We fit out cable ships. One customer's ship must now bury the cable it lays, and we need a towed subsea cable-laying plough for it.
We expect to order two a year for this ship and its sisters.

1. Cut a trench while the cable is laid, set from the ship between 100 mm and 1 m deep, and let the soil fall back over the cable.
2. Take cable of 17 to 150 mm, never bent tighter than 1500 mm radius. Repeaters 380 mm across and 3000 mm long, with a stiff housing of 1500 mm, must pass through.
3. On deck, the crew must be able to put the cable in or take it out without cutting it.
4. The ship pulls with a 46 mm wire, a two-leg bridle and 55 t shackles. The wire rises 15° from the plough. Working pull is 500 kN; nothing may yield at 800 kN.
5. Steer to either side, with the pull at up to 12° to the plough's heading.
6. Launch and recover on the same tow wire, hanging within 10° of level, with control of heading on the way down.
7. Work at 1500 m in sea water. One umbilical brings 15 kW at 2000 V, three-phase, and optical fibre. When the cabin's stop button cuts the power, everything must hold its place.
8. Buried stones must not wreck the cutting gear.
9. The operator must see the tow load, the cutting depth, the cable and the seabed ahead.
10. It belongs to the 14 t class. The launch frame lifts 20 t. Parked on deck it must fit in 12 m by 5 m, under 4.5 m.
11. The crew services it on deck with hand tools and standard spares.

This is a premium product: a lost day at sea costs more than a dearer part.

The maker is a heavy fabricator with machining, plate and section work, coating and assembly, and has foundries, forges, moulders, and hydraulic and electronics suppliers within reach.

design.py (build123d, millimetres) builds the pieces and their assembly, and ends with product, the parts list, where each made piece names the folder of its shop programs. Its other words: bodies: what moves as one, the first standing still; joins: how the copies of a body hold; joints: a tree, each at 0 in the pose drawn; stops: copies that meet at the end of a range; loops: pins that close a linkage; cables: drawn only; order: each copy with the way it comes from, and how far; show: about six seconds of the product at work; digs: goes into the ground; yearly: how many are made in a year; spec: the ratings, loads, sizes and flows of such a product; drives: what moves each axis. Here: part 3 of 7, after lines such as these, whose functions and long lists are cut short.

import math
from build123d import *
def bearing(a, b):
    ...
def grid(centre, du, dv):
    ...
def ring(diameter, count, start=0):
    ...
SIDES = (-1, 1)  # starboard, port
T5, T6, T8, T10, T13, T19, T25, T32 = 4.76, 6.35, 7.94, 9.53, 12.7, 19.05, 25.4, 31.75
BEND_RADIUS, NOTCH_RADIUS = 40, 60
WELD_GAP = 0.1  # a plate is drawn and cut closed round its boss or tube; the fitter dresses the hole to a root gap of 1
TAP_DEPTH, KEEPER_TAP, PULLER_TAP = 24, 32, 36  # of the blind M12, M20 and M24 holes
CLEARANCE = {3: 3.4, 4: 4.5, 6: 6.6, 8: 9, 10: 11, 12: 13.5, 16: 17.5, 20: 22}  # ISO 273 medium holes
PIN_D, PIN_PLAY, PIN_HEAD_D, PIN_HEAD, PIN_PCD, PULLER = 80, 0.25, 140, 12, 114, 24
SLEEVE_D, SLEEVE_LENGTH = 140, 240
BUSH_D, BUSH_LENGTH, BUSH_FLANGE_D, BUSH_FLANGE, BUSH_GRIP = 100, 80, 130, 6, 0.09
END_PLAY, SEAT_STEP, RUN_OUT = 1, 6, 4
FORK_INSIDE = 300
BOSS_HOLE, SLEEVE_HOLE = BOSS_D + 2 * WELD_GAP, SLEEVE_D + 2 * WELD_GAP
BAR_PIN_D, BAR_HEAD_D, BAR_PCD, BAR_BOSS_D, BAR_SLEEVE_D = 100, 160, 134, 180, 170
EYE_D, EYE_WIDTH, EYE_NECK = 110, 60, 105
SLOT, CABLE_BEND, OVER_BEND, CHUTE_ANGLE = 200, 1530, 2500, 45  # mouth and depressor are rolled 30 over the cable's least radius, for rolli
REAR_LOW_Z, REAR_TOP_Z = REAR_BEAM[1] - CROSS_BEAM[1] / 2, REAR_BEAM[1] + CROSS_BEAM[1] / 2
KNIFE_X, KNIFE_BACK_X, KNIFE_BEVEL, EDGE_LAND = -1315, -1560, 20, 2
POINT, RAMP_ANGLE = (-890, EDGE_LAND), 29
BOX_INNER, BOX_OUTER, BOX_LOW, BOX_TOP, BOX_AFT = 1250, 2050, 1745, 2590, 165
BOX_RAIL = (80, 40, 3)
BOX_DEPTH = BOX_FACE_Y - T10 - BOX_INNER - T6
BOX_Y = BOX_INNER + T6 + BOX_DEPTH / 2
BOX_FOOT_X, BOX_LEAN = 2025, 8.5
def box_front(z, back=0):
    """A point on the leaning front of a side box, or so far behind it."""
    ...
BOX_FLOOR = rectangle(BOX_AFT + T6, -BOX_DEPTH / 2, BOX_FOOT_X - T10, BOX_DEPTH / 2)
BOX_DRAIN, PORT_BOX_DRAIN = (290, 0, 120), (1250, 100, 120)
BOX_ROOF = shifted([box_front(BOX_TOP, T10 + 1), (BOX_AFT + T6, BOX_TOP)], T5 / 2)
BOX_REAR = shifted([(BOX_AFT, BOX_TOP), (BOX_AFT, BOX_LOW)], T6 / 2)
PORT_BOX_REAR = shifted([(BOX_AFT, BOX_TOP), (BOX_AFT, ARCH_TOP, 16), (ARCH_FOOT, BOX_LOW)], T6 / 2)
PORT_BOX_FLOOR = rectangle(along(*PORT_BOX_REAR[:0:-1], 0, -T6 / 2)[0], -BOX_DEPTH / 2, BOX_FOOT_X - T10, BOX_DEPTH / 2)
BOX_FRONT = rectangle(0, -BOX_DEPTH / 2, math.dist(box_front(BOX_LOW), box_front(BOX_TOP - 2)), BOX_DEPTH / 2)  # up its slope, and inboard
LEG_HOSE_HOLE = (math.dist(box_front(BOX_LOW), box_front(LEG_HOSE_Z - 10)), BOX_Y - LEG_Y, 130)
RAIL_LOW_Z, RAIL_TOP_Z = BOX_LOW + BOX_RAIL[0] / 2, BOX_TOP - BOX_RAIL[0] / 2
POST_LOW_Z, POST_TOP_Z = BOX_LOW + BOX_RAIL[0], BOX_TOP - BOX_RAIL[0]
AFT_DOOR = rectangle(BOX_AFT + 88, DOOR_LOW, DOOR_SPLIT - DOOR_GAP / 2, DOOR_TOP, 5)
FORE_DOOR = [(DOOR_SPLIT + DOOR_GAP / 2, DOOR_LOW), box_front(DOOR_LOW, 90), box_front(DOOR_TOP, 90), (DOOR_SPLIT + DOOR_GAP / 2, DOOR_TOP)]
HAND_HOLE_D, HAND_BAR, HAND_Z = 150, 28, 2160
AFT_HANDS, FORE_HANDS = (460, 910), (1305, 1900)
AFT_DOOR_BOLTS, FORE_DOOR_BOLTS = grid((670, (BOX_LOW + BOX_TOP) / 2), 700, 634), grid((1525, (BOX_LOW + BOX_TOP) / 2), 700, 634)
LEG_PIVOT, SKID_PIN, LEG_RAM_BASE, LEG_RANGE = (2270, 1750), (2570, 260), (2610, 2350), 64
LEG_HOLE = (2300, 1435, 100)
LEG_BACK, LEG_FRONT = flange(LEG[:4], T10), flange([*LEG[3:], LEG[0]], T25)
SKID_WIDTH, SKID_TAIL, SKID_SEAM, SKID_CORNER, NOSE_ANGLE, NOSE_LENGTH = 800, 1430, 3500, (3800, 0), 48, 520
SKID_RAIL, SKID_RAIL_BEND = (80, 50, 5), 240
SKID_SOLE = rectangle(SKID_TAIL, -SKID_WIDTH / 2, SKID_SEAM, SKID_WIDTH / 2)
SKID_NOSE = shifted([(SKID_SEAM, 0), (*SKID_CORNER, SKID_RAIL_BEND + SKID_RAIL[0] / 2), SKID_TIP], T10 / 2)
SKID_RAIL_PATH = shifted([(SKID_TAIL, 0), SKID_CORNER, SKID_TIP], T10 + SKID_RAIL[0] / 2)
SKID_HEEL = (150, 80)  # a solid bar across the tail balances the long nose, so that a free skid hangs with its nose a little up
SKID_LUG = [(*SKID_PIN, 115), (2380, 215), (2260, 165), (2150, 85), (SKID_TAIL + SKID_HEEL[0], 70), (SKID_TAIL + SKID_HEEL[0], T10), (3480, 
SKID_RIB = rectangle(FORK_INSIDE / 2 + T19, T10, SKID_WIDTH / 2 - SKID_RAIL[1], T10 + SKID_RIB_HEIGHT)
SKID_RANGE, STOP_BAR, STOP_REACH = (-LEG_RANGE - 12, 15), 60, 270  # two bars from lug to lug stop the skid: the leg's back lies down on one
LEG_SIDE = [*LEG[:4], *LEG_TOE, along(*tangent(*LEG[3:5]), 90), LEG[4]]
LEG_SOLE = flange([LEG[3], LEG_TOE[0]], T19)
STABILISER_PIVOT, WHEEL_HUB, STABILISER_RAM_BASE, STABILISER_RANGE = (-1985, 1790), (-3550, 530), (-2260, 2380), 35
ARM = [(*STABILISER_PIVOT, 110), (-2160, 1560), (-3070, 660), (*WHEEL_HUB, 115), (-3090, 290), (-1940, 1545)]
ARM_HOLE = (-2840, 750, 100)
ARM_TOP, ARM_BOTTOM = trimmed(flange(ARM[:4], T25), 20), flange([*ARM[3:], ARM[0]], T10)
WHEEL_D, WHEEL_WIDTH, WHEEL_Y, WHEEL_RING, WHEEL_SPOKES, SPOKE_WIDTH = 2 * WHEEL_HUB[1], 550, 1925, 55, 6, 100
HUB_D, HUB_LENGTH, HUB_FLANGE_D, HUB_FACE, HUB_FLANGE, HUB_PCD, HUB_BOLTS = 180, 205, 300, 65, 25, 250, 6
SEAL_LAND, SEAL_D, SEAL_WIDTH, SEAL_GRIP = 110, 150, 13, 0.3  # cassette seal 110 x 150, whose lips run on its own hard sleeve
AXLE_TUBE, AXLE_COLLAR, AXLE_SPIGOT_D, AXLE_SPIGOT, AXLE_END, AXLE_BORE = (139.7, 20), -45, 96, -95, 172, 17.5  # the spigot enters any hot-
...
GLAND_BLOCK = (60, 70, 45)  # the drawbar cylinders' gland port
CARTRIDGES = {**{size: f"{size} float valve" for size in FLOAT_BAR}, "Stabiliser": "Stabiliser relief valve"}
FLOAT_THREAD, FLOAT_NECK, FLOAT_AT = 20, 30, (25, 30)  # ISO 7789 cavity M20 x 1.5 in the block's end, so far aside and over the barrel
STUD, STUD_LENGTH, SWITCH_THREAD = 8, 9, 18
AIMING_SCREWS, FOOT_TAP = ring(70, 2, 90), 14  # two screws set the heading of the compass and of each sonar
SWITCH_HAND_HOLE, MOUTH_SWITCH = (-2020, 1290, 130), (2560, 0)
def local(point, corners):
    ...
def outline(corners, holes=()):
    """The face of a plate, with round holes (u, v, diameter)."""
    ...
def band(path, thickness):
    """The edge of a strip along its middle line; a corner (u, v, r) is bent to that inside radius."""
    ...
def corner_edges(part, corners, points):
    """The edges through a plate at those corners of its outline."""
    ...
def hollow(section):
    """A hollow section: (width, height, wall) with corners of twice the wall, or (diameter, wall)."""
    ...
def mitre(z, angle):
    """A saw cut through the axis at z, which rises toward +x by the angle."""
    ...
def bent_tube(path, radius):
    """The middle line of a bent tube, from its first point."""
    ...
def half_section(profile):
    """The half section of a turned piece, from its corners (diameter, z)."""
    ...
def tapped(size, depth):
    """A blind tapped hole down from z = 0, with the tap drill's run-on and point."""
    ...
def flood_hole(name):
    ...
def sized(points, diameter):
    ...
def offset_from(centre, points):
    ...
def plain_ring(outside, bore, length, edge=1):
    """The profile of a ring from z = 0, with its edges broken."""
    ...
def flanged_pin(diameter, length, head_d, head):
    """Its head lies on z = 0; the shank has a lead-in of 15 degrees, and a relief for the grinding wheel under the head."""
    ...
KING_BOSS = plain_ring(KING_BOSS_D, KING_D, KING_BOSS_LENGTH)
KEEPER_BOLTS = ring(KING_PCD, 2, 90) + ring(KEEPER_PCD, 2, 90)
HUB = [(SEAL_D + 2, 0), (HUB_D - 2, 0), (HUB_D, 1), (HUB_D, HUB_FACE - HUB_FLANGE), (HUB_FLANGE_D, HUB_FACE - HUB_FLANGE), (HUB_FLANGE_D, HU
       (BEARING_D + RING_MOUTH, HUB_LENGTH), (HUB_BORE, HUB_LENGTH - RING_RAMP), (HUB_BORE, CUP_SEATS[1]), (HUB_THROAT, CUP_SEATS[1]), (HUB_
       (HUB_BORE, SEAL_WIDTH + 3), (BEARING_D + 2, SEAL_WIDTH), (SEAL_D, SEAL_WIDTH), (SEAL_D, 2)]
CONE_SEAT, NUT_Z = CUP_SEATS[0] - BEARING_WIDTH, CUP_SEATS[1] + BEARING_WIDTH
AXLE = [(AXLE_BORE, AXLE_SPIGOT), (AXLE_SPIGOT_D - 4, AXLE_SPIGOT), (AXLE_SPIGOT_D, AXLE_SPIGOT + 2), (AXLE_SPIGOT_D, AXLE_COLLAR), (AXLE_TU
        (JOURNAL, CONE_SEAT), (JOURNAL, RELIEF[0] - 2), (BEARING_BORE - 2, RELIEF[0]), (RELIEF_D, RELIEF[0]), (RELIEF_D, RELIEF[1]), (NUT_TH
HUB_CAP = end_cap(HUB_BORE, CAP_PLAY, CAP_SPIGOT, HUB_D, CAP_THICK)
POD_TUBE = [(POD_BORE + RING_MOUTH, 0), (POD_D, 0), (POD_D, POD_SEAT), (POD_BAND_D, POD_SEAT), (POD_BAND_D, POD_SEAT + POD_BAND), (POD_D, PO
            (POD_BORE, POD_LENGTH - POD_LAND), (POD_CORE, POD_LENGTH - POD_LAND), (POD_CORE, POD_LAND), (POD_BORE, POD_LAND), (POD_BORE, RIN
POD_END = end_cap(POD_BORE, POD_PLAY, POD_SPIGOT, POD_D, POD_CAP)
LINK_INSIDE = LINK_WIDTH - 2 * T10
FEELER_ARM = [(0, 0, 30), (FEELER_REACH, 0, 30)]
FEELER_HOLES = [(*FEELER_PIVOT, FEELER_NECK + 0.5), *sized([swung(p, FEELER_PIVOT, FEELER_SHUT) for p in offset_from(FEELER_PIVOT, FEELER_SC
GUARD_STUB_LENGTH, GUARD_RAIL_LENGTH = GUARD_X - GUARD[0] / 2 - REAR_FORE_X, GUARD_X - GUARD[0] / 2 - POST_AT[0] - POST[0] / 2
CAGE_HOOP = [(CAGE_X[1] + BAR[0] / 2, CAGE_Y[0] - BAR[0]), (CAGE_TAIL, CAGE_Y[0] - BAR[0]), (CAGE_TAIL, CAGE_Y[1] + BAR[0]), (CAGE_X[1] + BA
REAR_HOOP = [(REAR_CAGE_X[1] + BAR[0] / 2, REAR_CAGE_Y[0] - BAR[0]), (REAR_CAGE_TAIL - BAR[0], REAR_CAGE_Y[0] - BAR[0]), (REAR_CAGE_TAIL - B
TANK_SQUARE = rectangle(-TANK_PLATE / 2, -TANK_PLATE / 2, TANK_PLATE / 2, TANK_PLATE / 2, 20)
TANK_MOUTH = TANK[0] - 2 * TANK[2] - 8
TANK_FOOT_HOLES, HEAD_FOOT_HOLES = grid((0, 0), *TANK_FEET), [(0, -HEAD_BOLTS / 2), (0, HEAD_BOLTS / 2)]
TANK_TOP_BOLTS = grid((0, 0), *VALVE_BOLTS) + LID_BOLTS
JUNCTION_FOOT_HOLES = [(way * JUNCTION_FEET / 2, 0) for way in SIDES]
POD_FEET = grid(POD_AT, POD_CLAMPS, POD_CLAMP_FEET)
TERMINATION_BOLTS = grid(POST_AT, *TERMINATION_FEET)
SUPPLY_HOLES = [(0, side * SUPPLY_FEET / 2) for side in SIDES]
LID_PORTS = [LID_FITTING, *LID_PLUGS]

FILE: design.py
def make_starboard_box_floor():
    with BuildPart() as part:
        extrude(outline(BOX_FLOOR, [(x, y + BOX_Y, CLEARANCE[12]) for x, y in POD_FEET + grid(TRANSFORMER_AT, *TRANSFORMER_FEET) + offset_from(FRONT_TANK, TANK_FOOT_HOLES) + offset_from(FRONT_JUNCTION, JUNCTION_FOOT_HOLES)] + [BOX_DRAIN]), T6 / 2, both=True)
    return part.part


def make_port_box_floor():
    with BuildPart() as part:
        extrude(outline(PORT_BOX_FLOOR, [(x, y - BOX_Y, CLEARANCE[12]) for x, y in grid(MOTOR_AT, *MOTOR_FEET) + grid(RESERVOIR_AT, *RESERVOIR_FEET)] + [PORT_BOX_DRAIN]), T6 / 2, both=True)
    return part.part


def make_box_roof():
    with BuildPart() as part:
        extrude(band(BOX_ROOF, T5), BOX_DEPTH / 2, both=True)
    return part.part


def make_box_rear():
    with BuildPart() as part:
        extrude(band(BOX_REAR, T6), BOX_DEPTH / 2, both=True)
    return part.part


def make_port_box_rear():
    with BuildPart() as part:
        extrude(band(PORT_BOX_REAR, T6), BOX_DEPTH / 2, both=True)
    return part.part


def make_box_front():
    with BuildPart() as part:
        extrude(outline(BOX_FRONT, [LEG_HOSE_HOLE]), T10 / 2, both=True)
    return part.part


def make_box_sill():
    with BuildPart() as part:
        extrude(hollow(BOX_RAIL), 3000, both=True)
        split(bisect_by=mitre(0, 0), keep=Keep.TOP)
        split(bisect_by=mitre(box_front(RAIL_LOW_Z)[0] - BOX_AFT, BOX_LEAN), keep=Keep.BOTTOM)
    return part.part


def make_box_lintel():
    with BuildPart() as part:
        extrude(hollow(BOX_RAIL), 3000, both=True)
        split(bisect_by=mitre(0, 0), keep=Keep.TOP)
        split(bisect_by=mitre(box_front(RAIL_TOP_Z)[0] - BOX_AFT, BOX_LEAN), keep=Keep.BOTTOM)
    return part.part


def make_box_rear_post():
    with BuildPart() as part:
        extrude(hollow(BOX_RAIL), POST_TOP_Z - POST_LOW_Z)
        add(flood_hole("Box rear post"), mode=Mode.SUBTRACT)
    return part.part


def make_box_front_post():
    with BuildPart() as part:
        extrude(hollow(BOX_RAIL), 3000, both=True)
        split(bisect_by=mitre(0, BOX_LEAN), keep=Keep.TOP)
        split(bisect_by=mitre(math.dist(box_front(POST_LOW_Z), box_front(POST_TOP_Z)), BOX_LEAN), keep=Keep.BOTTOM)
        add(flood_hole("Box front post"), mode=Mode.SUBTRACT)
    return part.part


def hand_holes(places, door):
    """Round openings, each with an upright bar to hold the door by."""
    with BuildSketch() as sketch:
        with Locations(*[local((x, HAND_Z), door) for x in places]):
            Circle(HAND_HOLE_D / 2)
            Rectangle(HAND_BAR, HAND_HOLE_D, mode=Mode.SUBTRACT)
    return sketch.sketch


def make_aft_door():
    with BuildPart() as part:
        extrude(outline(AFT_DOOR, sized(AFT_DOOR_BOLTS, CLEARANCE[8])), T5 / 2, both=True)
        extrude(hand_holes(AFT_HANDS, AFT_DOOR), T5, both=True, mode=Mode.SUBTRACT)
    return part.part


def make_fore_door():
    with BuildPart() as part:
        extrude(outline(FORE_DOOR, sized(FORE_DOOR_BOLTS, CLEARANCE[8])), T5 / 2, both=True)
        extrude(hand_holes(FORE_HANDS, FORE_DOOR), T5, both=True, mode=Mode.SUBTRACT)
    return part.part

# Legs and skids
def make_leg_side():
    with BuildPart() as part:
        extrude(outline(LEG_SIDE, [*sized([LEG_PIVOT, SKID_PIN], SLEEVE_HOLE), LEG_HOLE]), T10 / 2, both=True)
    return part.part


def make_leg_back():
    with BuildPart() as part:
        extrude(band(LEG_BACK, T10), LINK_INSIDE / 2, both=True)
    return part.part


def make_leg_front():
    with BuildPart() as part:
        extrude(band(LEG_FRONT, T25), LINK_INSIDE / 2, both=True)
    return part.part


def make_leg_sole():
    with BuildPart() as part:
        extrude(band(LEG_SOLE, T19), LINK_INSIDE / 2, both=True)
    return part.part


def make_skid_sole():
    with BuildPart() as part:
        extrude(outline(SKID_SOLE), T10 / 2, both=True)
    return part.part


def make_skid_nose():
    with BuildPart() as part:
        extrude(band(SKID_NOSE, T10), SKID_WIDTH / 2, both=True)
    return part.part


def make_skid_rail():
    with BuildPart() as part:
        sweep(Plane.YZ * hollow(SKID_RAIL), bent_tube(SKID_RAIL_PATH, SKID_RAIL_BEND))
    return part.part


def make_skid_lug():
    with BuildPart() as part:
        extrude(outline(SKID_LUG, [(*SKID_PIN, BOSS_HOLE)]), T19 / 2, both=True)
    return part.part


def make_skid_rib():
    with BuildPart() as part:
        extrude(outline(SKID_RIB), T10 / 2, both=True)
    return part.part


def make_skid_stop():
    with BuildPart() as part:
        with BuildSketch():
            Rectangle(STOP_BAR, STOP_BAR)
        extrude(amount=FORK_INSIDE)
    return part.part


def make_skid_heel():
    with BuildPart() as part:
        with BuildSketch():
            Rectangle(*SKID_HEEL)
        extrude(amount=SKID_WIDTH - 2 * SKID_RAIL[1])
    return part.part

# Stabilisers, wheels and hubs
def make_stabiliser_side():
    with BuildPart() as part:
        extrude(outline(ARM, [(*STABILISER_PIVOT, SLEEVE_HOLE), (*WHEEL_HUB, AXLE_TUBE[0] + 2 * WELD_GAP), ARM_HOLE]), T10 / 2, both=True)
    return part.part


def make_stabiliser_top():
    with BuildPart() as part:
        extrude(band(ARM_TOP, T25), LINK_INSIDE / 2, both=True)
    return part.part


def make_stabiliser_bottom():
    with BuildPart() as part:
        extrude(band(ARM_BOTTOM, T10), LINK_INSIDE / 2, both=True)
    return part.part


def make_wheel_axle_tube():
    with BuildPart() as part:
        extrude(hollow(AXLE_TUBE), WHEEL_HUB_Y + AXLE_COLLAR - AXLE_TUBE_Y)
    return part.part


def make_stub_axle():
    """Hollow for the encoder's lead."""
    with BuildPart() as part:
        revolve(half_section(AXLE), Axis.Z)
        fillet(part.edges().filter_by(GeomType.CIRCLE).filter_by_position(Axis.Z, CONE_SEAT - 1, CONE_SEAT + 1).sort_by(SortBy.RADIUS)[0], AXLE_FILLET)
        with Locations((0, 0, AXLE_END)):
            Hole(20 / 2, 24)  # M20, for the encoder
    return part.part


def make_hub():
    with BuildPart() as part:
        revolve(half_section(HUB), Axis.Z)
        with Locations(*ring(HUB_PCD, HUB_BOLTS, 30)):
            Hole(16 / 2)
        with Locations(*[(*p, HUB_LENGTH) for p in ring(CAP_PCD, 4)]):
            add(tapped(8, 20), mode=Mode.SUBTRACT)
    return part.part


def make_hub_cap():
    with BuildPart() as part:
        revolve(half_section(HUB_CAP), Axis.Z)
        with Locations(*ring(CAP_PCD, 4)):
            Hole(CLEARANCE[8] / 2)
        with Locations(CAP_COMPENSATOR, *CAP_PLUGS):
            Hole(PORT_THREAD / 2)
        with Locations((0, 0, -CAP_SPIGOT)):
            Hole((MAGNET_D + 0.1) / 2, MAGNET_THICK)
    return part.part


def wheel_windows():
    with BuildSketch() as sketch:
        Circle(WHEEL_D / 2 - T6 - WHEEL_RING)
        Circle(HUB_FLANGE_D / 2 + 20, mode=Mode.SUBTRACT)
        with PolarLocations(WHEEL_D / 4, WHEEL_SPOKES):
            Rectangle(WHEEL_D / 2, SPOKE_WIDTH, mode=Mode.SUBTRACT)
        fillet(sketch.vertices(), 25)
    return sketch.sketch


def make_wheel_spider():
    with BuildPart() as part:
        Cylinder(WHEEL_D / 2 - T6 - WELD_GAP, T19)
        Hole(HUB_D / 2 + 1)
        extrude(wheel_windows(), T19, both=True, mode=Mode.SUBTRACT)
        with Locations(*ring(HUB_PCD, HUB_BOLTS, 30)):
            Hole(CLEARANCE[16] / 2)
    return part.part


def make_wheel_ring():
    with BuildPart() as part:
        Cylinder(WHEEL_D / 2 - T6 - WELD_GAP, T10)
        Hole(WHEEL_D / 2 - T6 - WHEEL_RING)
    return part.part


def make_wheel_rim():
    """Half of the tread: the whole strip is longer than the cutting table"""
    with BuildPart() as part:
        Cylinder(WHEEL_D / 2, WHEEL_WIDTH)
        Hole(WHEEL_D / 2 - T6)
        split(bisect_by=Plane.YZ, keep=Keep.TOP)
    return part.part

# Disc and castor
def make_disc_half():
    """The disc is wider than the cutting table, and is welded from two halves"""
    heel = DISC_D - (T19 - DISC_LAND) / math.tan(math.radians(DISC_BEVEL))
    with BuildPart() as part:
        revolve(half_section([(HUB_D + 2, -T19 / 2), (heel, -T19 / 2), (DISC_D, -DISC_LAND / 2), (DISC_D, DISC_LAND / 2), (heel, T19 / 2), (HUB_D + 2, T19 / 2)]), Axis.Z)
        with Locations(*ring(DISC_HOLE_PCD, DISC_HOLES, 180 / DISC_HOLES)):
            Hole(DISC_HOLE_D / 2)
        with Locations(*ring(HUB_PCD, HUB_BOLTS, 30)):
            Hole(CLEARANCE[16] / 2)
        split(bisect_by=Plane.XZ, keep=Keep.BOTTOM)
    return part.part


def make_disc_arm_side():
    with BuildPart() as part:
        extrude(outline(DISC_ARM, [(*DISC_PIVOT, SLEEVE_HOLE), *DISC_LEAD_HOLES]), T10 / 2, both=True)
    return part.part


def make_disc_arm_top():
    with BuildPart() as part:
        extrude(band(DISC_ARM_TOP, T25), LINK_INSIDE / 2, both=True)
    return part.part


def make_disc_arm_strip():
    with BuildPart() as part:
        extrude(band(DISC_ARM_BOTTOM, T25), LINK_INSIDE / 2, both=True)
    return part.part


def make_disc_axle_tube():
    with BuildPart() as part:
        extrude(hollow(AXLE_TUBE), 3000, both=True)
        split(bisect_by=mitre(0, DISC_TILT), keep=Keep.TOP)
        split(bisect_by=mitre(DISC_TUBE_LENGTH, 0), keep=Keep.BOTTOM)
    return part.part


def make_castor_deck():
    with BuildPart() as part:
        extrude(outline(CASTOR_DECK, [(0, 0, SLEEVE_HOLE)]), T19 / 2, both=True)
    return part.part


def make_castor_cheek():
    with BuildPart() as part:
        extrude(outline(CASTOR_CHEEK, [(*DISC_PIVOT, BOSS_HOLE)]), T19 / 2, both=True)
    return part.part


def make_castor_seat():
    with BuildPart() as part:
        extrude(band(CASTOR_SEAT, T19), FORK_INSIDE / 2, both=True)
    return part.part

# Drawbar and steering yoke
def make_drawbar_side():
    with BuildPart() as part:
        extrude(outline(DRAWBAR_ARM, [(*DRAWBAR_PIVOT, BAR_SLEEVE_D + 2 * WELD_GAP)]), T19 / 2, both=True)
    return part.part


def make_drawbar_top():
    with BuildPart() as part:
        extrude(band(DRAWBAR_TOP, T25), DRAWBAR_INSIDE / 2, both=True)
    return part.part


def make_drawbar_bottom():
    with BuildPart() as part:
        extrude(band(DRAWBAR_BOTTOM, T25), DRAWBAR_INSIDE / 2, both=True)
    return part.part


def make_drawbar_rib():
    with BuildPart() as part:
        Box(*DRAWBAR_RIB, T19)
    return part.part


def make_nose_plate():
    with BuildPart() as part:
        extrude(outline(NOSE_PLATE, [(KING_X, 0, KING_BOSS_D + 2 * WELD_GAP)]), T32 / 2, both=True)
    return part.part


def make_nose_aft_web():
    with BuildPart() as part:
        extrude(outline(NOSE_AFT_WEB, [(0, KING_Z, 200)]), T13 / 2, both=True)
    return part.part


def make_nose_fore_web():
    with BuildPart() as part:
        extrude(outline(NOSE_FORE_WEB), T13 / 2, both=True)
    return part.part


def make_nose_rib():
    with BuildPart() as part:
        extrude(outline(NOSE_RIB), T19 / 2, both=True)
    return part.part


def make_king_boss():
    with BuildPart() as part:
        revolve(half_section(KING_BOSS), Axis.Z)
        with Locations(*[(*p, KING_BOSS_LENGTH) for p in ring(KEEPER_PCD, 2, 90)]):
            add(tapped(20, KEEPER_TAP), mode=Mode.SUBTRACT)
    return part.part


def make_king_pin():
    with BuildPart() as part:
        with BuildSketch():
            Circle((KING_D - KING_PLAY) / 2)
        extrude(amount=KING_LENGTH + T32)
        chamfer(part.edges().sort_by(Axis.Z)[0], KING_LEAD_IN)
        with BuildSketch(Plane.XY.offset(KING_LENGTH)):
            Rectangle(KEEPER[0] + KEEPER_PLAY, KEEPER[1])
        extrude(amount=T32, mode=Mode.SUBTRACT)
        with Locations(*[(*p, KING_LENGTH) for p in ring(KING_PCD, 2, 90)]):
            add(tapped(20, KEEPER_TAP), mode=Mode.SUBTRACT)
    return part.part


def make_king_keeper():
    with BuildPart() as part:
        Box(*KEEPER, T32)
        with Locations(*KEEPER_BOLTS):
            Hole(CLEARANCE[20] / 2)
    return part.part


def make_keeper_chock():
    with BuildPart() as part:
        with BuildSketch():
            Rectangle(CHOCK, CHOCK)
        extrude(amount=CHOCK_LENGTH)
    return part.part


def make_yoke_flange():
    with BuildPart() as part:
        extrude(outline(YOKE_FLANGE, [(KING_X, 0, KING_SLEEVE_D + 2 * WELD_GAP)]), T25 / 2, both=True)
    return part.part


def make_yoke_deck():
    with BuildPart() as part:
        extrude(outline(YOKE_DECK, [(KING_X, 0, KING_SLEEVE_D + 2 * WELD_GAP)]), T25 / 2, both=True)
        fillet(corner_edges(part, YOKE_DECK, YOKE_DECK[3:5]), 2 * NOTCH_RADIUS)
    return part.part


def make_yoke_web():
    """Its hole floods the beam, and lets the grease gun reach the king sleeve."""
    with BuildPart() as part:
        extrude(outline(YOKE_WEB, [(0, KING_Z, 60)]), T19 / 2, both=True)
    return part.part


def make_yoke_rib():
    with BuildPart() as part:
        extrude(outline(YOKE_RIB, [(KING_X, (YOKE_LOW + YOKE_TOP) / 2, 40)]), T19 / 2, both=True)
    return part.part


def make_haunch_web():
    with BuildPart() as part:
        extrude(outline(HAUNCH_WEB, [HAUNCH_DRAIN]), T13 / 2, both=True)
    return part.part


def make_haunch_sole():
    with BuildPart() as part:
        extrude(outline(HAUNCH_SOLE), T19 / 2, both=True)
    return part.part


def make_steering_seat():
    with BuildPart() as part:
        extrude(outline(STEER_SEAT), T25 / 2, both=True)
    return part.part


def make_steering_gusset():
    with BuildPart() as part:
        extrude(outline(STEER_GUSSET), T19 / 2, both=True)
    return part.part

def make_tow_plate():
    with BuildPart() as part:
        extrude(outline(TOW_PLATE, [(*TOW_PIN, BOSS_HOLE), *TOW_HOLES]), T25 / 2, both=True)
        fillet(corner_edges(part, TOW_PLATE, [TOW_FRONT[-3], TOW_PLATE[-1]]), 3 * NOTCH_RADIUS)
    return part.part


def make_tow_cover():
    with BuildPart() as part:
        extrude(outline(TOW_COVER, [(*TOW_PIN, BOSS_HOLE), *TOW_HOLES]), T13 / 2, both=True)
        fillet(corner_edges(part, TOW_COVER, [TOW_FRONT[-3], TOW_STEP]), NOTCH_RADIUS)
    return part.part


def make_tow_top_strip():
    with BuildPart() as part:
        extrude(band(TOW_TOP_STRIP, T10), TOW_GAP / 2, both=True)
    return part.part


def make_tow_aft_strip():
    with BuildPart() as part:
        extrude(band(TOW_AFT_STRIP, T10), TOW_GAP / 2, both=True)
    return part.part


def make_tow_jaw_strip():
    with BuildPart() as part:
        extrude(band(TOW_JAW_STRIP, T13), TOW_GAP / 2, both=True)
    return part.part


def make_tow_rib():
    with BuildPart() as part:
        extrude(band(TOW_RIB, T13), TOW_GAP / 2, both=True)
    return part.part


def make_cover_rib():
    with BuildPart() as part:
        extrude(outline(COVER_RIB), T13 / 2, both=True)
    return part.part


def make_tow_sensor_seat():
    with BuildPart() as part:
        extrude(outline(TOW_SEAT, [(TOW_Y, TOW_PIN[1], TOW_PROBE[0])]), T10 / 2, both=True)
    return part.part


def make_tow_stop():
    with BuildPart() as part:
        with BuildSketch():
            Circle(TOW_STOP_D / 2)
        extrude(amount=TOW_GAP)
    return part.part

# Bellmouth
def make_bellmouth_side():
    with BuildPart() as part:
        extrude(outline(MOUTH_SIDE, [*MOUTH_HOLES, (*MOUTH_ANODE, STUD), *sized(HOOD_BOLTS, CLEARANCE[12])]), T10 / 2, both=True)
    return part.part


def make_hood_cheek():
    with BuildPart() as part:
        extrude(outline(HOOD_CHEEK, sized(HOOD_BOLTS, 12)), T10 / 2, both=True)
    return part.part


def feeler_slots():
    """The arcs in which the feelers swing; their ends are the stops."""
    spare = math.degrees(1 / FEELER_REACH)
    with BuildSketch() as sketch:
        with BuildLine():
            path = CenterArc(FEELER_PIVOT, FEELER_REACH, FEELER_SHUT - spare, 2 * spare - FEELER_RANGE)
        SlotArc(path, FEELER_TUBE[0] + 2)
        mirror(about=Plane.XZ)
    return sketch.sketch


def make_bellmouth_floor():
    with BuildPart() as part:
        extrude(outline(MOUTH_FLOOR, [(*MOUTH_SWITCH, SWITCH_THREAD), *[(x, side * y, d) for side in SIDES for x, y, d in FEELER_HOLES]]), T10 / 2, both=True)
        extrude(Pos(*local((0, 0), MOUTH_FLOOR)) * feeler_slots(), T10, both=True, mode=Mode.SUBTRACT)
    return part.part


def make_bellmouth_lip():
    with BuildPart() as part:
        extrude(band(MOUTH_LIP, T6), MOUTH_HALF, both=True)
    return part.part


def make_bellmouth_roof():
    with BuildPart() as part:
        extrude(band(MOUTH_ROOF, T6), MOUTH_HALF - T10, both=True)
    return part.part


def make_bellmouth_horn():
    with BuildPart() as part:
        extrude(band(HORN, T6), HORN_WIDTH / 2, both=True)
    return part.part


def make_horn_cheek():
    """It rises gently from the roof, so that it shows the cable no end."""
    with BuildPart() as part:
        with BuildSketch():
            with BuildLine():
                inner = CenterArc((0, 0), CABLE_BEND, ROOF_TURN - 90, 90 - ROOF_TURN)
                outer = CenterArc((0, 0), CABLE_BEND + HORN_CHEEK, ROOF_TURN - 85, 85 - ROOF_TURN)
                Line(inner @ 0, outer @ 0)
                Line(inner @ 1, outer @ 1)
            make_face()
        extrude(amount=T6 / 2, both=True)
    return part.part


def make_horn_stay():
    with BuildPart() as part:
        extrude(hollow(BAR), 3000, both=True)
        split(bisect_by=mitre(0, 0), keep=Keep.TOP)
        split(bisect_by=mitre(math.dist(*HORN_STAY), bearing(HORN_CENTRE, HORN_STAY[1])), keep=Keep.BOTTOM)
        add(flood_hole("Horn stay"), mode=Mode.SUBTRACT)
    return part.part


def make_throat_ramp():
    with BuildPart() as part:
        extrude(outline(THROAT_RAMP), T6 / 2, both=True)
    return part.part


def make_throat_cheek():
    with BuildPart() as part:
        extrude(outline(THROAT_CHEEK), T6 / 2, both=True)
    return part.part


def make_bellmouth_guide():
    with BuildPart() as part:
        extrude(band(MOUTH_GUIDE, T6), MOUTH_HEIGHT / 2, both=True)
    return part.part


def make_bellmouth_deck():
    with BuildPart() as part:
        extrude(outline(MOUTH_DECK, sized(CAGE_LAMPS, CLEARANCE[8])), T10 / 2, both=True)
    return part.part


def make_feeler_arm():
    with BuildPart() as part:
        extrude(outline(FEELER_ARM), T10 / 2, both=True)
        Box(FEELER_SQUARE + 0.2, FEELER_SQUARE + 0.2, T10, mode=Mode.SUBTRACT)
    return part.part


def make_feeler_tube():
    with BuildPart() as part:
        extrude(hollow(FEELER_TUBE), FEELER_HEIGHT)
    return part.part

# Depressor and auxiliary share
def make_depressor_side():
    with BuildPart() as part:
        extrude(outline(DEPRESSOR, [(*DEPRESSOR_PIVOT, SLEEVE_HOLE)]), T10 / 2, both=True)
    return part.part


def make_depressor_shoe():
    with BuildPart() as part:
        extrude(band(SHOE, T13), DEPRESSOR_WIDTH / 2, both=True)
    return part.part


def make_depressor_back():
    with BuildPart() as part:
        extrude(band(DEPRESSOR_BACK, T19), (DEPRESSOR_WIDTH - 2 * T10) / 2, both=True)
    return part.part


def make_depressor_front():
    with BuildPart() as part:
        extrude(band(DEPRESSOR_FRONT, T10), (DEPRESSOR_WIDTH - 2 * T10) / 2, both=True)
    return part.part


def make_auxiliary_upper_side():
    with BuildPart() as part:
        extrude(outline(AUX_UPPER, [(*AUX_PIVOT, SLEEVE_HOLE)]), T8 / 2, both=True)
    return part.part


def make_auxiliary_lower_side():
    with BuildPart() as part:
        extrude(outline(AUX_LOWER, [(-3500, 700, 120)]), T8 / 2, both=True)
    return part.part


def make_auxiliary_top():
    with BuildPart() as part:
        extrude(band(AUX_TOP, T10), (AUX_WIDTH - 2 * T8) / 2, both=True)
    return part.part


def make_auxiliary_front():
    with BuildPart() as part:
        extrude(band(AUX_FRONT, T10), (AUX_WIDTH - 2 * T8) / 2, both=True)
    return part.part


def make_auxiliary_tail():
    with BuildPart() as part:
        extrude(band(AUX_TAIL, T10), (AUX_WIDTH - 2 * T8) / 2, both=True)
    return part.part


def make_auxiliary_sole():
    with BuildPart() as part:
        extrude(band(AUX_SOLE, T10), (AUX_WIDTH - 2 * T8) / 2, both=True)
    return part.part


def make_auxiliary_wear_pad():
    with BuildPart() as part:
        extrude(outline(AUX_PAD), T19 / 2, both=True)
    return part.part


def make_auxiliary_blade():
    with BuildPart() as part:
        extrude(Pos(*BLADE[0]) * outline(BLADE), T19 / 2, both=True)
        split(bisect_by=Plane(origin=(0, 0, T19 / 2 - EDGE_LAND), z_dir=(math.sin(math.radians(RAMP_ANGLE)), 0, math.cos(math.radians(RAMP_ANGLE)))), keep=Keep.TOP)
    return part.part

# Tower
def make_mast():
    with BuildPart() as part:
        extrude(hollow(MAST), MAST_TOP - REAR_TOP_Z - T19)
        add(flood_hole("Mast"), mode=Mode.SUBTRACT)
    return part.part


def make_mast_foot():
    with BuildPart() as part:
        Box(*MAST_FOOT, T19)
    return part.part


def make_mast_fork():
    with BuildPart() as part:
        extrude(outline(MAST_FORK, [(*DEPRESSOR_RAM_BASE, BOSS_HOLE)]), T19 / 2, both=True)
    return part.part


def make_mast_cap():
    with BuildPart() as part:
        extrude(outline(MAST_CAP, [*sized(offset_from(COMPASS_AT, AIMING_SCREWS), CLEARANCE[6]), *sized([MAST_CAMERA_AT, MAST_LAMP_AT], CLEARANCE[8])]), T10 / 2, both=True)
    return part.part


def make_counter_jib():
    with BuildPart() as part:
        extrude(hollow(JIB), 3000, both=True)
        split(bisect_by=mitre(0, JIB_SLOPE), keep=Keep.TOP)
        split(bisect_by=mitre(JIB_LENGTH, 0), keep=Keep.BOTTOM)
        add(flood_hole("Counter jib"), mode=Mode.SUBTRACT)
    return part.part


def make_jib_end():
    with BuildPart() as part:
        extrude(outline(JIB_END, sized(COUNTER_HOLES, CLEARANCE[12])), T10 / 2, both=True)
    return part.part


def make_jib_foot():
    with BuildPart() as part:
        extrude(outline(JIB_FOOT), T13 / 2, both=True)
    return part.part


def make_umbilical_post():
    with BuildPart() as part:
        extrude(hollow(POST), POST_TOP - REAR_TOP_Z)
        add(flood_hole("Umbilical post"), mode=Mode.SUBTRACT)
    return part.part


def make_post_cap():
    with BuildPart() as part:
        extrude(outline(POST_CAP, sized(TERMINATION_BOLTS, 20)), T19 / 2, both=True)
    return part.part


def make_post_tie():
    with BuildPart() as part:
        extrude(hollow(GUARD), 3000, both=True)
        split(bisect_by=mitre(0, 180 - bearing(TIE_FROM, TIE_TO)), keep=Keep.TOP)
        split(bisect_by=mitre(math.dist(TIE_FROM, TIE_TO), 180 - bearing(TIE_FROM, TIE_TO)), keep=Keep.BOTTOM)
        add(flood_hole("Post tie"), mode=Mode.SUBTRACT)
    return part.part


def make_guard_post():
    with BuildPart() as part:
        extrude(hollow(GUARD), GUARD_TOP - GUARD_LOW)
    return part.part


def make_guard_stub():
    with BuildPart() as part:
        extrude(hollow(GUARD_STUB), GUARD_STUB_LENGTH)
        add(flood_hole("Guard stub"), mode=Mode.SUBTRACT)
    return part.part


def make_guard_rail():
    with BuildPart() as part:
        extrude(hollow(BRACE), GUARD_RAIL_LENGTH)
        add(flood_hole("Guard rail"), mode=Mode.SUBTRACT)
    return part.part


def make_guard_brace():
    with BuildPart() as part:
        extrude(hollow(BRACE), 3000, both=True)
        split(bisect_by=mitre(0, 180 - bearing(BRACE_FROM, BRACE_TO)), keep=Keep.TOP)
        split(bisect_by=mitre(math.dist(BRACE_FROM, BRACE_TO), 180 - bearing(BRACE_FROM, BRACE_TO)), keep=Keep.BOTTOM)
        add(flood_hole("Guard brace"), mode=Mode.SUBTRACT)
    return part.part


def make_box_stay():
    with BuildPart() as part:
        extrude(hollow(STAY), 3000, both=True)
        split(bisect_by=mitre(0, -STAY_MITRE), keep=Keep.TOP)
        split(bisect_by=mitre(math.dist(STAY_FROM, STAY_TO), -STAY_MITRE), keep=Keep.BOTTOM)
    return part.part


def make_thruster_pedestal():
    with BuildPart() as part:
        extrude(hollow(PEDESTAL), PEDESTAL_TOP - REAR_TOP_Z)
        add(flood_hole("Thruster pedestal"), mode=Mode.SUBTRACT)
    return part.part


def make_pedestal_cap():
    with BuildPart() as part:
        extrude(outline(PEDESTAL_CAP, sized(grid((0, 0), *THRUSTER_BOLTS), CLEARANCE[12])), T13 / 2, both=True)
    return part.part


def make_tank_seat():
    with BuildPart() as part:
        extrude(outline(TANK_SEAT, [*sized(offset_from(REAR_TANK, TANK_FOOT_HOLES), CLEARANCE[12]), (*SOUNDER_AT, STUD)]), T10 / 2, both=True)
    return part.part


def make_junction_box_seat():
    with BuildPart() as part:
        extrude(outline(JUNCTION_SEAT, sized(offset_from(REAR_JUNCTION, JUNCTION_FOOT_HOLES), CLEARANCE[12])), T10 / 2, both=True)
    return part.part

# Camera cages
def make_cage_post():
    with BuildPart() as part:
        extrude(hollow(BAR), CAGE_TOP - CAGE_FOOT)
    return part.part


def make_cage_hoop():
    with BuildPart() as part:
        sweep(Plane.YZ * hollow(BAR), bent_tube(CAGE_HOOP, 2 * HOOP_BEND))
    return part.part


def make_cage_cross_bar():
    with BuildPart() as part:
        extrude(hollow(BAR), CAGE_Y[1] - CAGE_Y[0] - BAR[0])
        add(flood_hole("Cage cross bar"), mode=Mode.SUBTRACT)
    return part.part


def make_cage_back_bar():
    with BuildPart() as part:
        extrude(hollow(BAR), CAGE_TOP - CAGE_HOOPS[0] + BAR[0] / 2)
    return part.part


def make_cage_brace():
    with BuildPart() as part:
        extrude(hollow(BAR), 3000, both=True)
        split(bisect_by=mitre(0, -bearing(*CAGE_BRACE)), keep=Keep.TOP)
        split(bisect_by=mitre(math.dist(*CAGE_BRACE), -bearing(*CAGE_BRACE)), keep=Keep.BOTTOM)
        add(flood_hole("Cage brace"), mode=Mode.SUBTRACT)
    return part.part


def make_cage_shelf():
    with BuildPart() as part:
        extrude(outline(CAGE_SHELF, [*sized(offset_from(FRONT_HEAD, HEAD_FOOT_HOLES), CLEARANCE[12]), *sized([p for sonar in SONARS for p in offset_from(sonar, AIMING_SCREWS)], CLEARANCE[6])]), T10 / 2, both=True)
    return part.part


def make_rear_cage_post():
    with BuildPart() as part:
        extrude(hollow(BAR), REAR_CAGE_TOP - REAR_SHELF_Z - T10)
    return part.part


def make_rear_cage_hoop():
    with BuildPart() as part:
        sweep(Plane.YZ * hollow(BAR), bent_tube(REAR_HOOP, HOOP_BEND))
    return part.part


def make_rear_cage_cross_bar():
    with BuildPart() as part:
        extrude(hollow(BAR), REAR_CAGE_Y[1] - REAR_CAGE_Y[0] - BAR[0])
        add(flood_hole("Rear cage cross bar"), mode=Mode.SUBTRACT)
    return part.part


def make_rear_cage_shelf():
    with BuildPart() as part:
        extrude(outline(REAR_SHELF, sized(offset_from(REAR_HEAD, HEAD_FOOT_HOLES), CLEARANCE[12])), T10 / 2, both=True)
    return part.part

# Valve tanks and electronics pod
def make_valve_tank_base():
    with BuildPart() as part:
        extrude(outline(TANK_SQUARE, sized(TANK_FOOT_HOLES, 12)), T19 / 2, both=True)
    return part.part


def make_valve_tank_wall():
    with BuildPart() as part:
        extrude(hollow(TANK), TANK_HEIGHT)
    return part.part


def make_valve_tank_flange():
    with BuildPart() as part:
        extrude(outline(TANK_SQUARE, sized(LID_BOLTS, 10)), T13 / 2, both=True)
        with BuildSketch():
            with Locations(local((0, 0), TANK_SQUARE)):
                RectangleRounded(TANK_MOUTH, TANK_MOUTH, 10)
        extrude(amount=T13, both=True, mode=Mode.SUBTRACT)
    return part.part


def make_valve_tank_gasket():
    """It lines the whole lid, and so seals the valve pack's ports and bolts as well as the flange."""
    with BuildPart() as part:
        extrude(outline(TANK_SQUARE, [*sized(TANK_TOP_BOLTS, GASKET_STOP_D + 1), *sized(VALVE_PORTS, VALVE_PORT_D + 2), *sized(LID_PORTS, PORT_THREAD + 6)]), GASKET / 2, both=True)
    return part.part


def make_valve_tank_lid():
    with BuildPart() as part:
        extrude(outline(TANK_SQUARE, [*sized(TANK_TOP_BOLTS, CLEARANCE[10]), *sized(VALVE_PORTS, VALVE_PORT_D + 2), *sized(LID_PORTS, PORT_THREAD)]), T10 / 2, both=True)
    return part.part


def make_pod_tube():
    with BuildPart() as part:
        revolve(half_section(POD_TUBE), Axis.Z)
        with Locations(Plane.XY.offset(POD_LENGTH), Plane.XY.rotated((180, 0, 0))):
            with Locations(*ring(POD_PCD, 4, 45)):
                add(tapped(6, 14), mode=Mode.SUBTRACT)
    return part.part


def make_pod_blank_cap():
    """It carries the power supply inside, and the relief valve and the pod's own anode outside."""
    with BuildPart() as part:
        revolve(half_section(POD_END), Axis.Z)
        with Locations(*ring(POD_PCD, 4, 45)):
            Hole(CLEARANCE[6] / 2)
        with Locations(POD_RELIEF):
            Hole(PORT_THREAD / 2)
        with Locations((0, 0, POD_CAP)):
            add(tapped(STUD, 12), mode=Mode.SUBTRACT)
        with Locations(*[Location((*p, -POD_SPIGOT), (180, 0, 0)) for p in SUPPLY_HOLES]):
            add(tapped(4, 10), mode=Mode.SUBTRACT)
    return part.part


def make_pod_connector_cap():
    with BuildPart() as part:
        revolve(half_section(POD_END), Axis.Z)
        with Locations(*ring(POD_PCD, 4, 45)):
            Hole(CLEARANCE[6] / 2)
        with Locations(*POD_SOCKETS):
            Hole(SOCKET_THREAD / 2)
        with Locations(*[Location((side * TRAY_BOLTS / 2, TRAY_DROP - TRAY_BOLT_DROP, -POD_SPIGOT), (180, 0, 0)) for side in SIDES]):
            add(tapped(6, 14), mode=Mode.SUBTRACT)
    return part.part


def make_pod_tray():
    with BuildPart() as part:
        extrude(band(TRAY, T5), TRAY_WIDTH / 2, both=True)
        with BuildSketch(Plane.XZ):
            with Locations(*grid((BOARD_X, 0), *BOARD_HOLES)):
                Circle(3 / 2)
            with Locations(*[(MUX_X, side * MUX_FEET / 2) for side in SIDES], EARTH_AT):
                Circle(CLEARANCE[4] / 2)
        extrude(amount=T5, both=True, mode=Mode.SUBTRACT)
        with BuildSketch(Plane.YZ.offset(TRAY_LENGTH)):
            with Locations(*[(-TRAY_BOLT_DROP, side * TRAY_BOLTS / 2) for side in SIDES]):
                Circle(CLEARANCE[6] / 2)
        extrude(amount=T5, both=True, mode=Mode.SUBTRACT)
    return part.part


def make_valve_driver_board():
    with BuildPart() as part:
        with BuildSketch():
            RectangleRounded(*BOARD_SIZE, 3)
            with GridLocations(*BOARD_HOLES, 2, 2):
                Circle(3.2 / 2, mode=Mode.SUBTRACT)
            with Locations(*[(BOARD_SIZE[0] / 2 - PEG_INSET, y + peg) for plug, y in BOARD_PLUGS.items() for peg in PLUG_PEGS[plug]]):
                Circle(3 / 2, mode=Mode.SUBTRACT)
        extrude(amount=BOARD_THICK)
    return part.part


# Bought parts
STANDING = (Align.CENTER, Align.CENTER, Align.MIN)
HANGING = (Align.CENTER, Align.CENTER, Align.MAX)
ALONG_X, ALONG_Y = (0, 90, 0), (90, 0, 0)
HEXAGONS = {8: (13, 5.3), 10: (16, 6.4), 12: (18, 7.5), 16: (24, 10), 20: (30, 12.5), 24: (36, 15)}  # ISO 4017: across flats, height
NUTS = {4: (7, 3.2), 10: (16, 8.4)}  # ISO 4032: across flats, height
SOCKET_HEADS = {3: (5.5, 2.5), 4: (7, 3), 6: (10, 5), 8: (13, 6)}  # ISO 4762: head, key


def make_bolt(size, length):
    flats, height = HEXAGONS[size]
    with BuildPart() as part:
        with BuildSketch():
            RegularPolygon(flats / 2, 6, major_radius=False)
        extrude(amount=height)
        Cylinder(size / 2, length, align=HANGING)
    return part.part


def make_screw(size, length):
    head, key = SOCKET_HEADS[size]
    with BuildPart() as part:
        Cylinder(head / 2, size, align=STANDING)
        Cylinder(size / 2, length, align=HANGING)
        with BuildSketch(Plane.XY.offset(size)):
            RegularPolygon(key / 2, 6, major_radius=False)
        extrude(amount=-0.55 * size, mode=Mode.SUBTRACT)
    return part.part


def make_nut(size):
    flats, height = NUTS[size]
    with BuildPart() as part:
        with BuildSketch():
            RegularPolygon(flats / 2, 6, major_radius=False)
            Circle(size / 2, mode=Mode.SUBTRACT)
        extrude(amount=height)
    return part.part


def make_washer(outside, bore, thick):
    with BuildPart() as part:
        Cylinder(outside / 2, thick, align=STANDING)
        Hole(bore / 2)
    return part.part


def make_edge_guard(hole, wall):
    """A rubber channel round the edge of a hole that hoses pass."""
    with BuildPart() as part:
        revolve(half_section([(hole - 8, -wall / 2 - 2), (hole + 16, -wall / 2 - 2), (hole + 16, -wall / 2), (hole, -wall / 2),
                              (hole, wall / 2), (hole + 16, wall / 2), (hole + 16, wall / 2 + 2), (hole - 8, wall / 2 + 2)]), Axis.Z)
    return part.part


def make_o_ring(groove):
    with BuildPart() as part:
        Torus((groove + CORD) / 2, CORD / 2)
    return part.part


def make_v_ring():
    """Its back lies on z = 0, and its lip is bent toward the body by the face that it wipes."""
    bore, outside, tip = KING_FLANGE_D, KING_FLANGE_D + 2 * V_RING_HEIGHT, KING_FLANGE + END_PLAY + V_RING_PRESS
    with BuildPart() as part:
        revolve(half_section([(bore, 0), (outside, 0), (outside, V_RING_BODY - V_RING_LIP), (bore + 3 * V_RING_LIP, V_RING_BODY - V_RING_LIP), (outside, tip - V_RING_LIP), (outside, tip), (outside - 2 * V_RING_LIP, tip), (bore, V_RING_BODY)]), Axis.Z)
    return part.part


def float_seat(name):
    return Location((RAM_VALVE_X + RAM_VALVE[0] / 2, FLOAT_AT[0], RAMS[name][2] / 2 + FLOAT_AT[1]), ALONG_X)


def make_float_valve():
    """A screw-in cartridge, with its spring and setting screw under a cap."""
    with BuildPart() as part:
        with BuildSketch():
            RegularPolygon(27 / 2, 6, major_radius=False)
        extrude(amount=25)
        Cylinder(22 / 2, 70, align=STANDING)
        Cylinder(FLOAT_THREAD / 2, FLOAT_NECK, align=HANGING)
    return part.part


def make_ram_barrel(name):
    """The base pin lies along y at the origin and the rod points to +x. The overcentre valve's block feeds the gland end by a pipe."""
    bore, rod, tube, _, stroke, (eye, seat, width), _, _, end, _ = RAMS[name]
    floor = end - RAM_GLAND - stroke - RAM_PISTON
    with BuildPart() as part:
        revolve(Rot(0, 90, 0) * half_section([(0, EYE_NECK), (tube - 20, EYE_NECK), (tube, EYE_NECK + 10), (tube, end - 4), (tube - 8, end), (rod + 0.1, end), (rod + 0.1, end - RAM_GLAND), (bore, end - RAM_GLAND), (bore, floor), (0, floor)]), Axis.X)
        Cylinder(eye / 2, width, rotation=ALONG_Y)
        with Locations((EYE_NECK / 2, 0, 0)):
            Box(EYE_NECK, min(width, 0.6 * tube), 0.7 * eye)
        Cylinder(seat / 2, width, rotation=ALONG_Y, mode=Mode.SUBTRACT)
        if width == SLEEVE_LENGTH:
            with Locations((-eye / 2, 0, 0)):
                Cylinder(10 / 2, eye - seat + 2, rotation=ALONG_X, mode=Mode.SUBTRACT)  # M10 x 1, for a DIN 71412 grease nipple
        with Locations(Rot(RAM_VALVE_TURN[name], 0, 0)):
            with Locations((RAM_VALVE_X, 0, tube / 2 + RAM_VALVE[2])):
                Box(RAM_VALVE[0], RAM_VALVE[1], RAM_VALVE[2] + 10, align=HANGING)
            with Locations(((RAM_VALVE_X + end - RAM_GLAND) / 2, 0, tube / 2 + 8)):
                Cylinder(10, end - RAM_GLAND - RAM_VALVE_X, rotation=ALONG_X)
            if name in CARTRIDGES:
                with Locations(float_seat(name)):
                    Cylinder(FLOAT_THREAD / 2, FLOAT_NECK + 5, align=HANGING, mode=Mode.SUBTRACT)
            if name == "Drawbar":
                with Locations((end - RAM_GLAND, 0, tube / 2 + GLAND_BLOCK[2])):
                    Box(GLAND_BLOCK[0], GLAND_BLOCK[1], GLAND_BLOCK[2] + 10, align=HANGING)
    return part.part


def make_ram_rod(name):
    """Drawn shut, in its barrel's frame."""
    bore, rod, _, shut, stroke, _, _, _, end, (eye, seat, width) = RAMS[name]
    floor, neck = end - RAM_GLAND - stroke - RAM_PISTON, shut - EYE_NECK
    with BuildPart() as part:
        revolve(Rot(0, 90, 0) * half_section([(0, floor), (bore - 0.1, floor), (bore - 0.1, floor + RAM_PISTON), (rod, floor + RAM_PISTON), (rod, neck), (0, neck)]), Axis.X)
        with Locations((shut, 0, 0)):
            Cylinder(eye / 2, width, rotation=ALONG_Y)
            Box(EYE_NECK, width, 0.7 * eye, align=(Align.MAX, Align.CENTER, Align.CENTER))
            Cylinder(seat / 2, width, rotation=ALONG_Y, mode=Mode.SUBTRACT)
    return part.part


def make_eye_bush(bore, seat, width):
    with BuildPart() as part:
        revolve(half_section(plain_ring(seat + BUSH_GRIP, bore, width)), Axis.Z)
    return part.part


def make_hub_seal():
    bore, outside = SEAL_LAND - SEAL_GRIP, SEAL_D + SEAL_GRIP
    with BuildPart() as part:
        revolve(half_section([(bore, 0), (SEAL_D - 12, 0), (SEAL_D - 12, 2), (SEAL_D - 8, 2), (SEAL_D - 8, 0), (outside, 0), (outside, SEAL_WIDTH), (SEAL_LAND + 6, SEAL_WIDTH), (SEAL_LAND + 6, 10), (bore, 10)]), Axis.Z)
    return part.part


def make_port_part(diameter, height, bore=0):
    """A unit that screws into an oil port and seals on its face: a compensator, a hose adaptor or a relief valve."""
    with BuildPart() as part:
        with BuildSketch():
            RegularPolygon(17 / 2, 6, major_radius=False)
        extrude(amount=6)
        with Locations((0, 0, 6)):
            Cylinder(diameter / 2, height - 6, align=STANDING)
        chamfer(part.edges().filter_by(GeomType.CIRCLE).sort_by(Axis.Z)[-1], diameter / 10)
        Cylinder(PORT_THREAD / 2, 9, align=HANGING)
        with Locations((0, 0, -9)):
            Cylinder(6 / 2, 9 + (bore or 6), align=STANDING, mode=Mode.SUBTRACT)
    return part.part


def make_screw_plug():
    with BuildPart() as part:
        Cylinder(17 / 2, 3, align=STANDING)
        Cylinder(PORT_THREAD / 2, 12, align=HANGING)
        with BuildSketch(Plane.XY.offset(3)):
            RegularPolygon(6 / 2, 6, major_radius=False)
        extrude(amount=-7, mode=Mode.SUBTRACT)
    return part.part


def make_axle_nut():
    with BuildPart() as part:
        revolve(half_section([(NUT_THREAD, 0), (NUT_D - 10, 0), (NUT_D, 3), (NUT_D, NUT_WIDTH), (NUT_THREAD, NUT_WIDTH)]), Axis.Z)
        with PolarLocations(NUT_D / 2, 4):
            Box(7, 8, NUT_WIDTH, align=STANDING, mode=Mode.SUBTRACT)
        with Locations(*[(*p, NUT_WIDTH) for p in ring((NUT_THREAD + NUT_D) / 2, 3, 15)]):
            Hole(3 / 2, 3)  # the keyways of its locking screws
    return part.part


def make_hub_encoder():
    with BuildPart() as part:
        with BuildSketch():
            RegularPolygon(15, 6, major_radius=False)
        extrude(amount=14)
        Cylinder(20 / 2, 18, align=HANGING)
    return part.part

def make_encoder_magnet():
    with BuildPart() as part:
        Cylinder(MAGNET_D / 2, MAGNET_THICK, align=STANDING)
    return part.part


def make_load_pin():
    with BuildPart() as part:
        revolve(half_section(flanged_pin(PIN_D, TOW_FORK_WIDTH, PIN_HEAD_D, PIN_HEAD)), Axis.Z)
        Cylinder(20, 40, align=STANDING)
        with Locations(*ring(PIN_PCD, 2)):
            Hole(CLEARANCE[12] / 2)
    return part.part


def make_tow_link():
    """It takes the load pin along z and the yaw pin along y; the flats at its tip are the yaw's stops."""
    with BuildPart() as part:
        with BuildSketch():
            with Locations((0, CAM_THROW)):
                Circle(LINK_DEPTH / 2 + CAM_THROW)
            Rectangle(LINK_LENGTH - YAW_THROAT - 4, LINK_DEPTH, align=(Align.MIN, Align.CENTER))
        extrude(amount=LINK_THICK / 2, both=True)
        tip = LINK_LENGTH + (YAW_THROAT - LINK_THICK / 2 * math.sin(math.radians(YAW_RANGE))) / math.cos(math.radians(YAW_RANGE))
        tongue = [(0, -LINK_THICK / 2), (tip, -LINK_THICK / 2), (LINK_LENGTH, 0, YAW_THROAT), (tip, LINK_THICK / 2), (0, LINK_THICK / 2)]
        extrude(Plane.XZ * Pos(*tongue[0]) * outline(tongue, [(LINK_LENGTH, 0, YAW_PIN_D + 0.1)]), YAW_TONGUE / 2, both=True)
        Hole(PIN_D / 2 + 0.05)
    return part.part


def make_tow_swivel():
    """Its jaw takes the link; the eye takes the bridle's shackle."""
    with BuildPart() as part:
        with BuildSketch(Plane.XZ):
            Circle(LINK_THICK / 2)
            Rectangle(YAW_THROAT + 40, LINK_THICK, align=(Align.MIN, Align.CENTER))
        extrude(amount=LINK_DEPTH / 2, both=True)
        Box(2 * YAW_THROAT, YAW_TONGUE + 0.2, LINK_THICK, mode=Mode.SUBTRACT)
        Cylinder(YAW_PIN_D / 2, LINK_DEPTH, rotation=ALONG_Y)
        with Locations((YAW_THROAT + 40 + SWIVEL_BODY / 2, 0, 0)):
            Cylinder(SWIVEL_D / 2, SWIVEL_BODY, rotation=ALONG_X)
        with Locations((SWIVEL_LENGTH, 0, 0)):
            Cylinder(70, 68)
            Box(90, 100, 68, align=(Align.MAX, Align.CENTER, Align.CENTER))  # a neck, which keeps the shackle's ears off the body
            Hole(37)
    return part.part


def make_instrument(diameter, height, crown=10, neck=(STUD, STUD_LENGTH)):
    """A round subsea housing that stands on its own stud."""
    with BuildPart() as part:
        Cylinder(diameter / 2, height, align=STANDING)
        fillet(part.edges().sort_by(Axis.Z)[-1], crown)
        Cylinder(neck[0] / 2, neck[1], align=HANGING)
    return part.part


def make_aimed_instrument(diameter, height, crown=10):
    """One that stands on two screws."""
    with BuildPart() as part:
        Cylinder(diameter / 2, height, align=STANDING)
        fillet(part.edges().sort_by(Axis.Z)[-1], crown)
        with Locations(*AIMING_SCREWS):
            Cylinder(6 / 2, FOOT_TAP, align=STANDING, mode=Mode.SUBTRACT)
    return part.part


def make_proximity_switch(length):
    with BuildPart() as part:
        with BuildSketch():
            RegularPolygon(12, 6, major_radius=False)
        extrude(amount=25)
        Cylinder(SWITCH_THREAD / 2, length, align=HANGING)
    return part.part


def make_camera_or_lamp(diameter, length, glass):
    """It looks along +x, from a foot with one tapped hole."""
    with BuildPart() as part:
        Box(50, 30, 30, align=STANDING)
        with Locations((0, 0, 20 + diameter / 2)):
            Cylinder(diameter / 2, length, rotation=ALONG_X)
            with Locations((length / 2, 0, 0)):
                Cylinder(glass / 2, 8, rotation=ALONG_X, mode=Mode.SUBTRACT)
        Cylinder(8 / 2, 16, align=STANDING, mode=Mode.SUBTRACT)
    return part.part


def make_pan_base():
    with BuildPart() as part:
        Cylinder(60, HEAD_BASE, align=STANDING)
        Cylinder(20, HEAD_BASE + 40, align=STANDING)
        with Locations(*HEAD_FOOT_HOLES):
            Cylinder(12 / 2, 24, align=STANDING, mode=Mode.SUBTRACT)
    return part.part


def make_pan_body():
    with BuildPart() as part:
        with Locations((0, 0, HEAD_BASE + 0.1)):
            Cylinder(45, HEAD_TILT_Z - HEAD_BASE, align=STANDING)
        with Locations((0, 0, HEAD_TILT_Z)):
            Cylinder(52, 130, rotation=ALONG_Y)
            Cylinder(15.05, 130, rotation=ALONG_Y, mode=Mode.SUBTRACT)
        Cylinder(20.05, HEAD_BASE + 41, align=STANDING, mode=Mode.SUBTRACT)
    return part.part


def make_tilt_cradle():
    with BuildPart() as part:
        with Locations((0, 0, HEAD_TILT_Z)):
            Cylinder(15, 150, rotation=ALONG_Y)
        with Locations(*[(0, side * 70.1, HEAD_BAR_Z) for side in SIDES]):
            Box(50, 10, HEAD_BAR_Z - HEAD_TILT_Z + 25, align=HANGING)
        with Locations((0, 0, HEAD_BAR_Z)):
            Box(50, 2 * HEAD_SPREAD + 40, T10, align=HANGING)
        with Locations(*[(0, side * HEAD_SPREAD, HEAD_BAR_Z) for side in SIDES]):
            Hole(CLEARANCE[8] / 2)
    return part.part
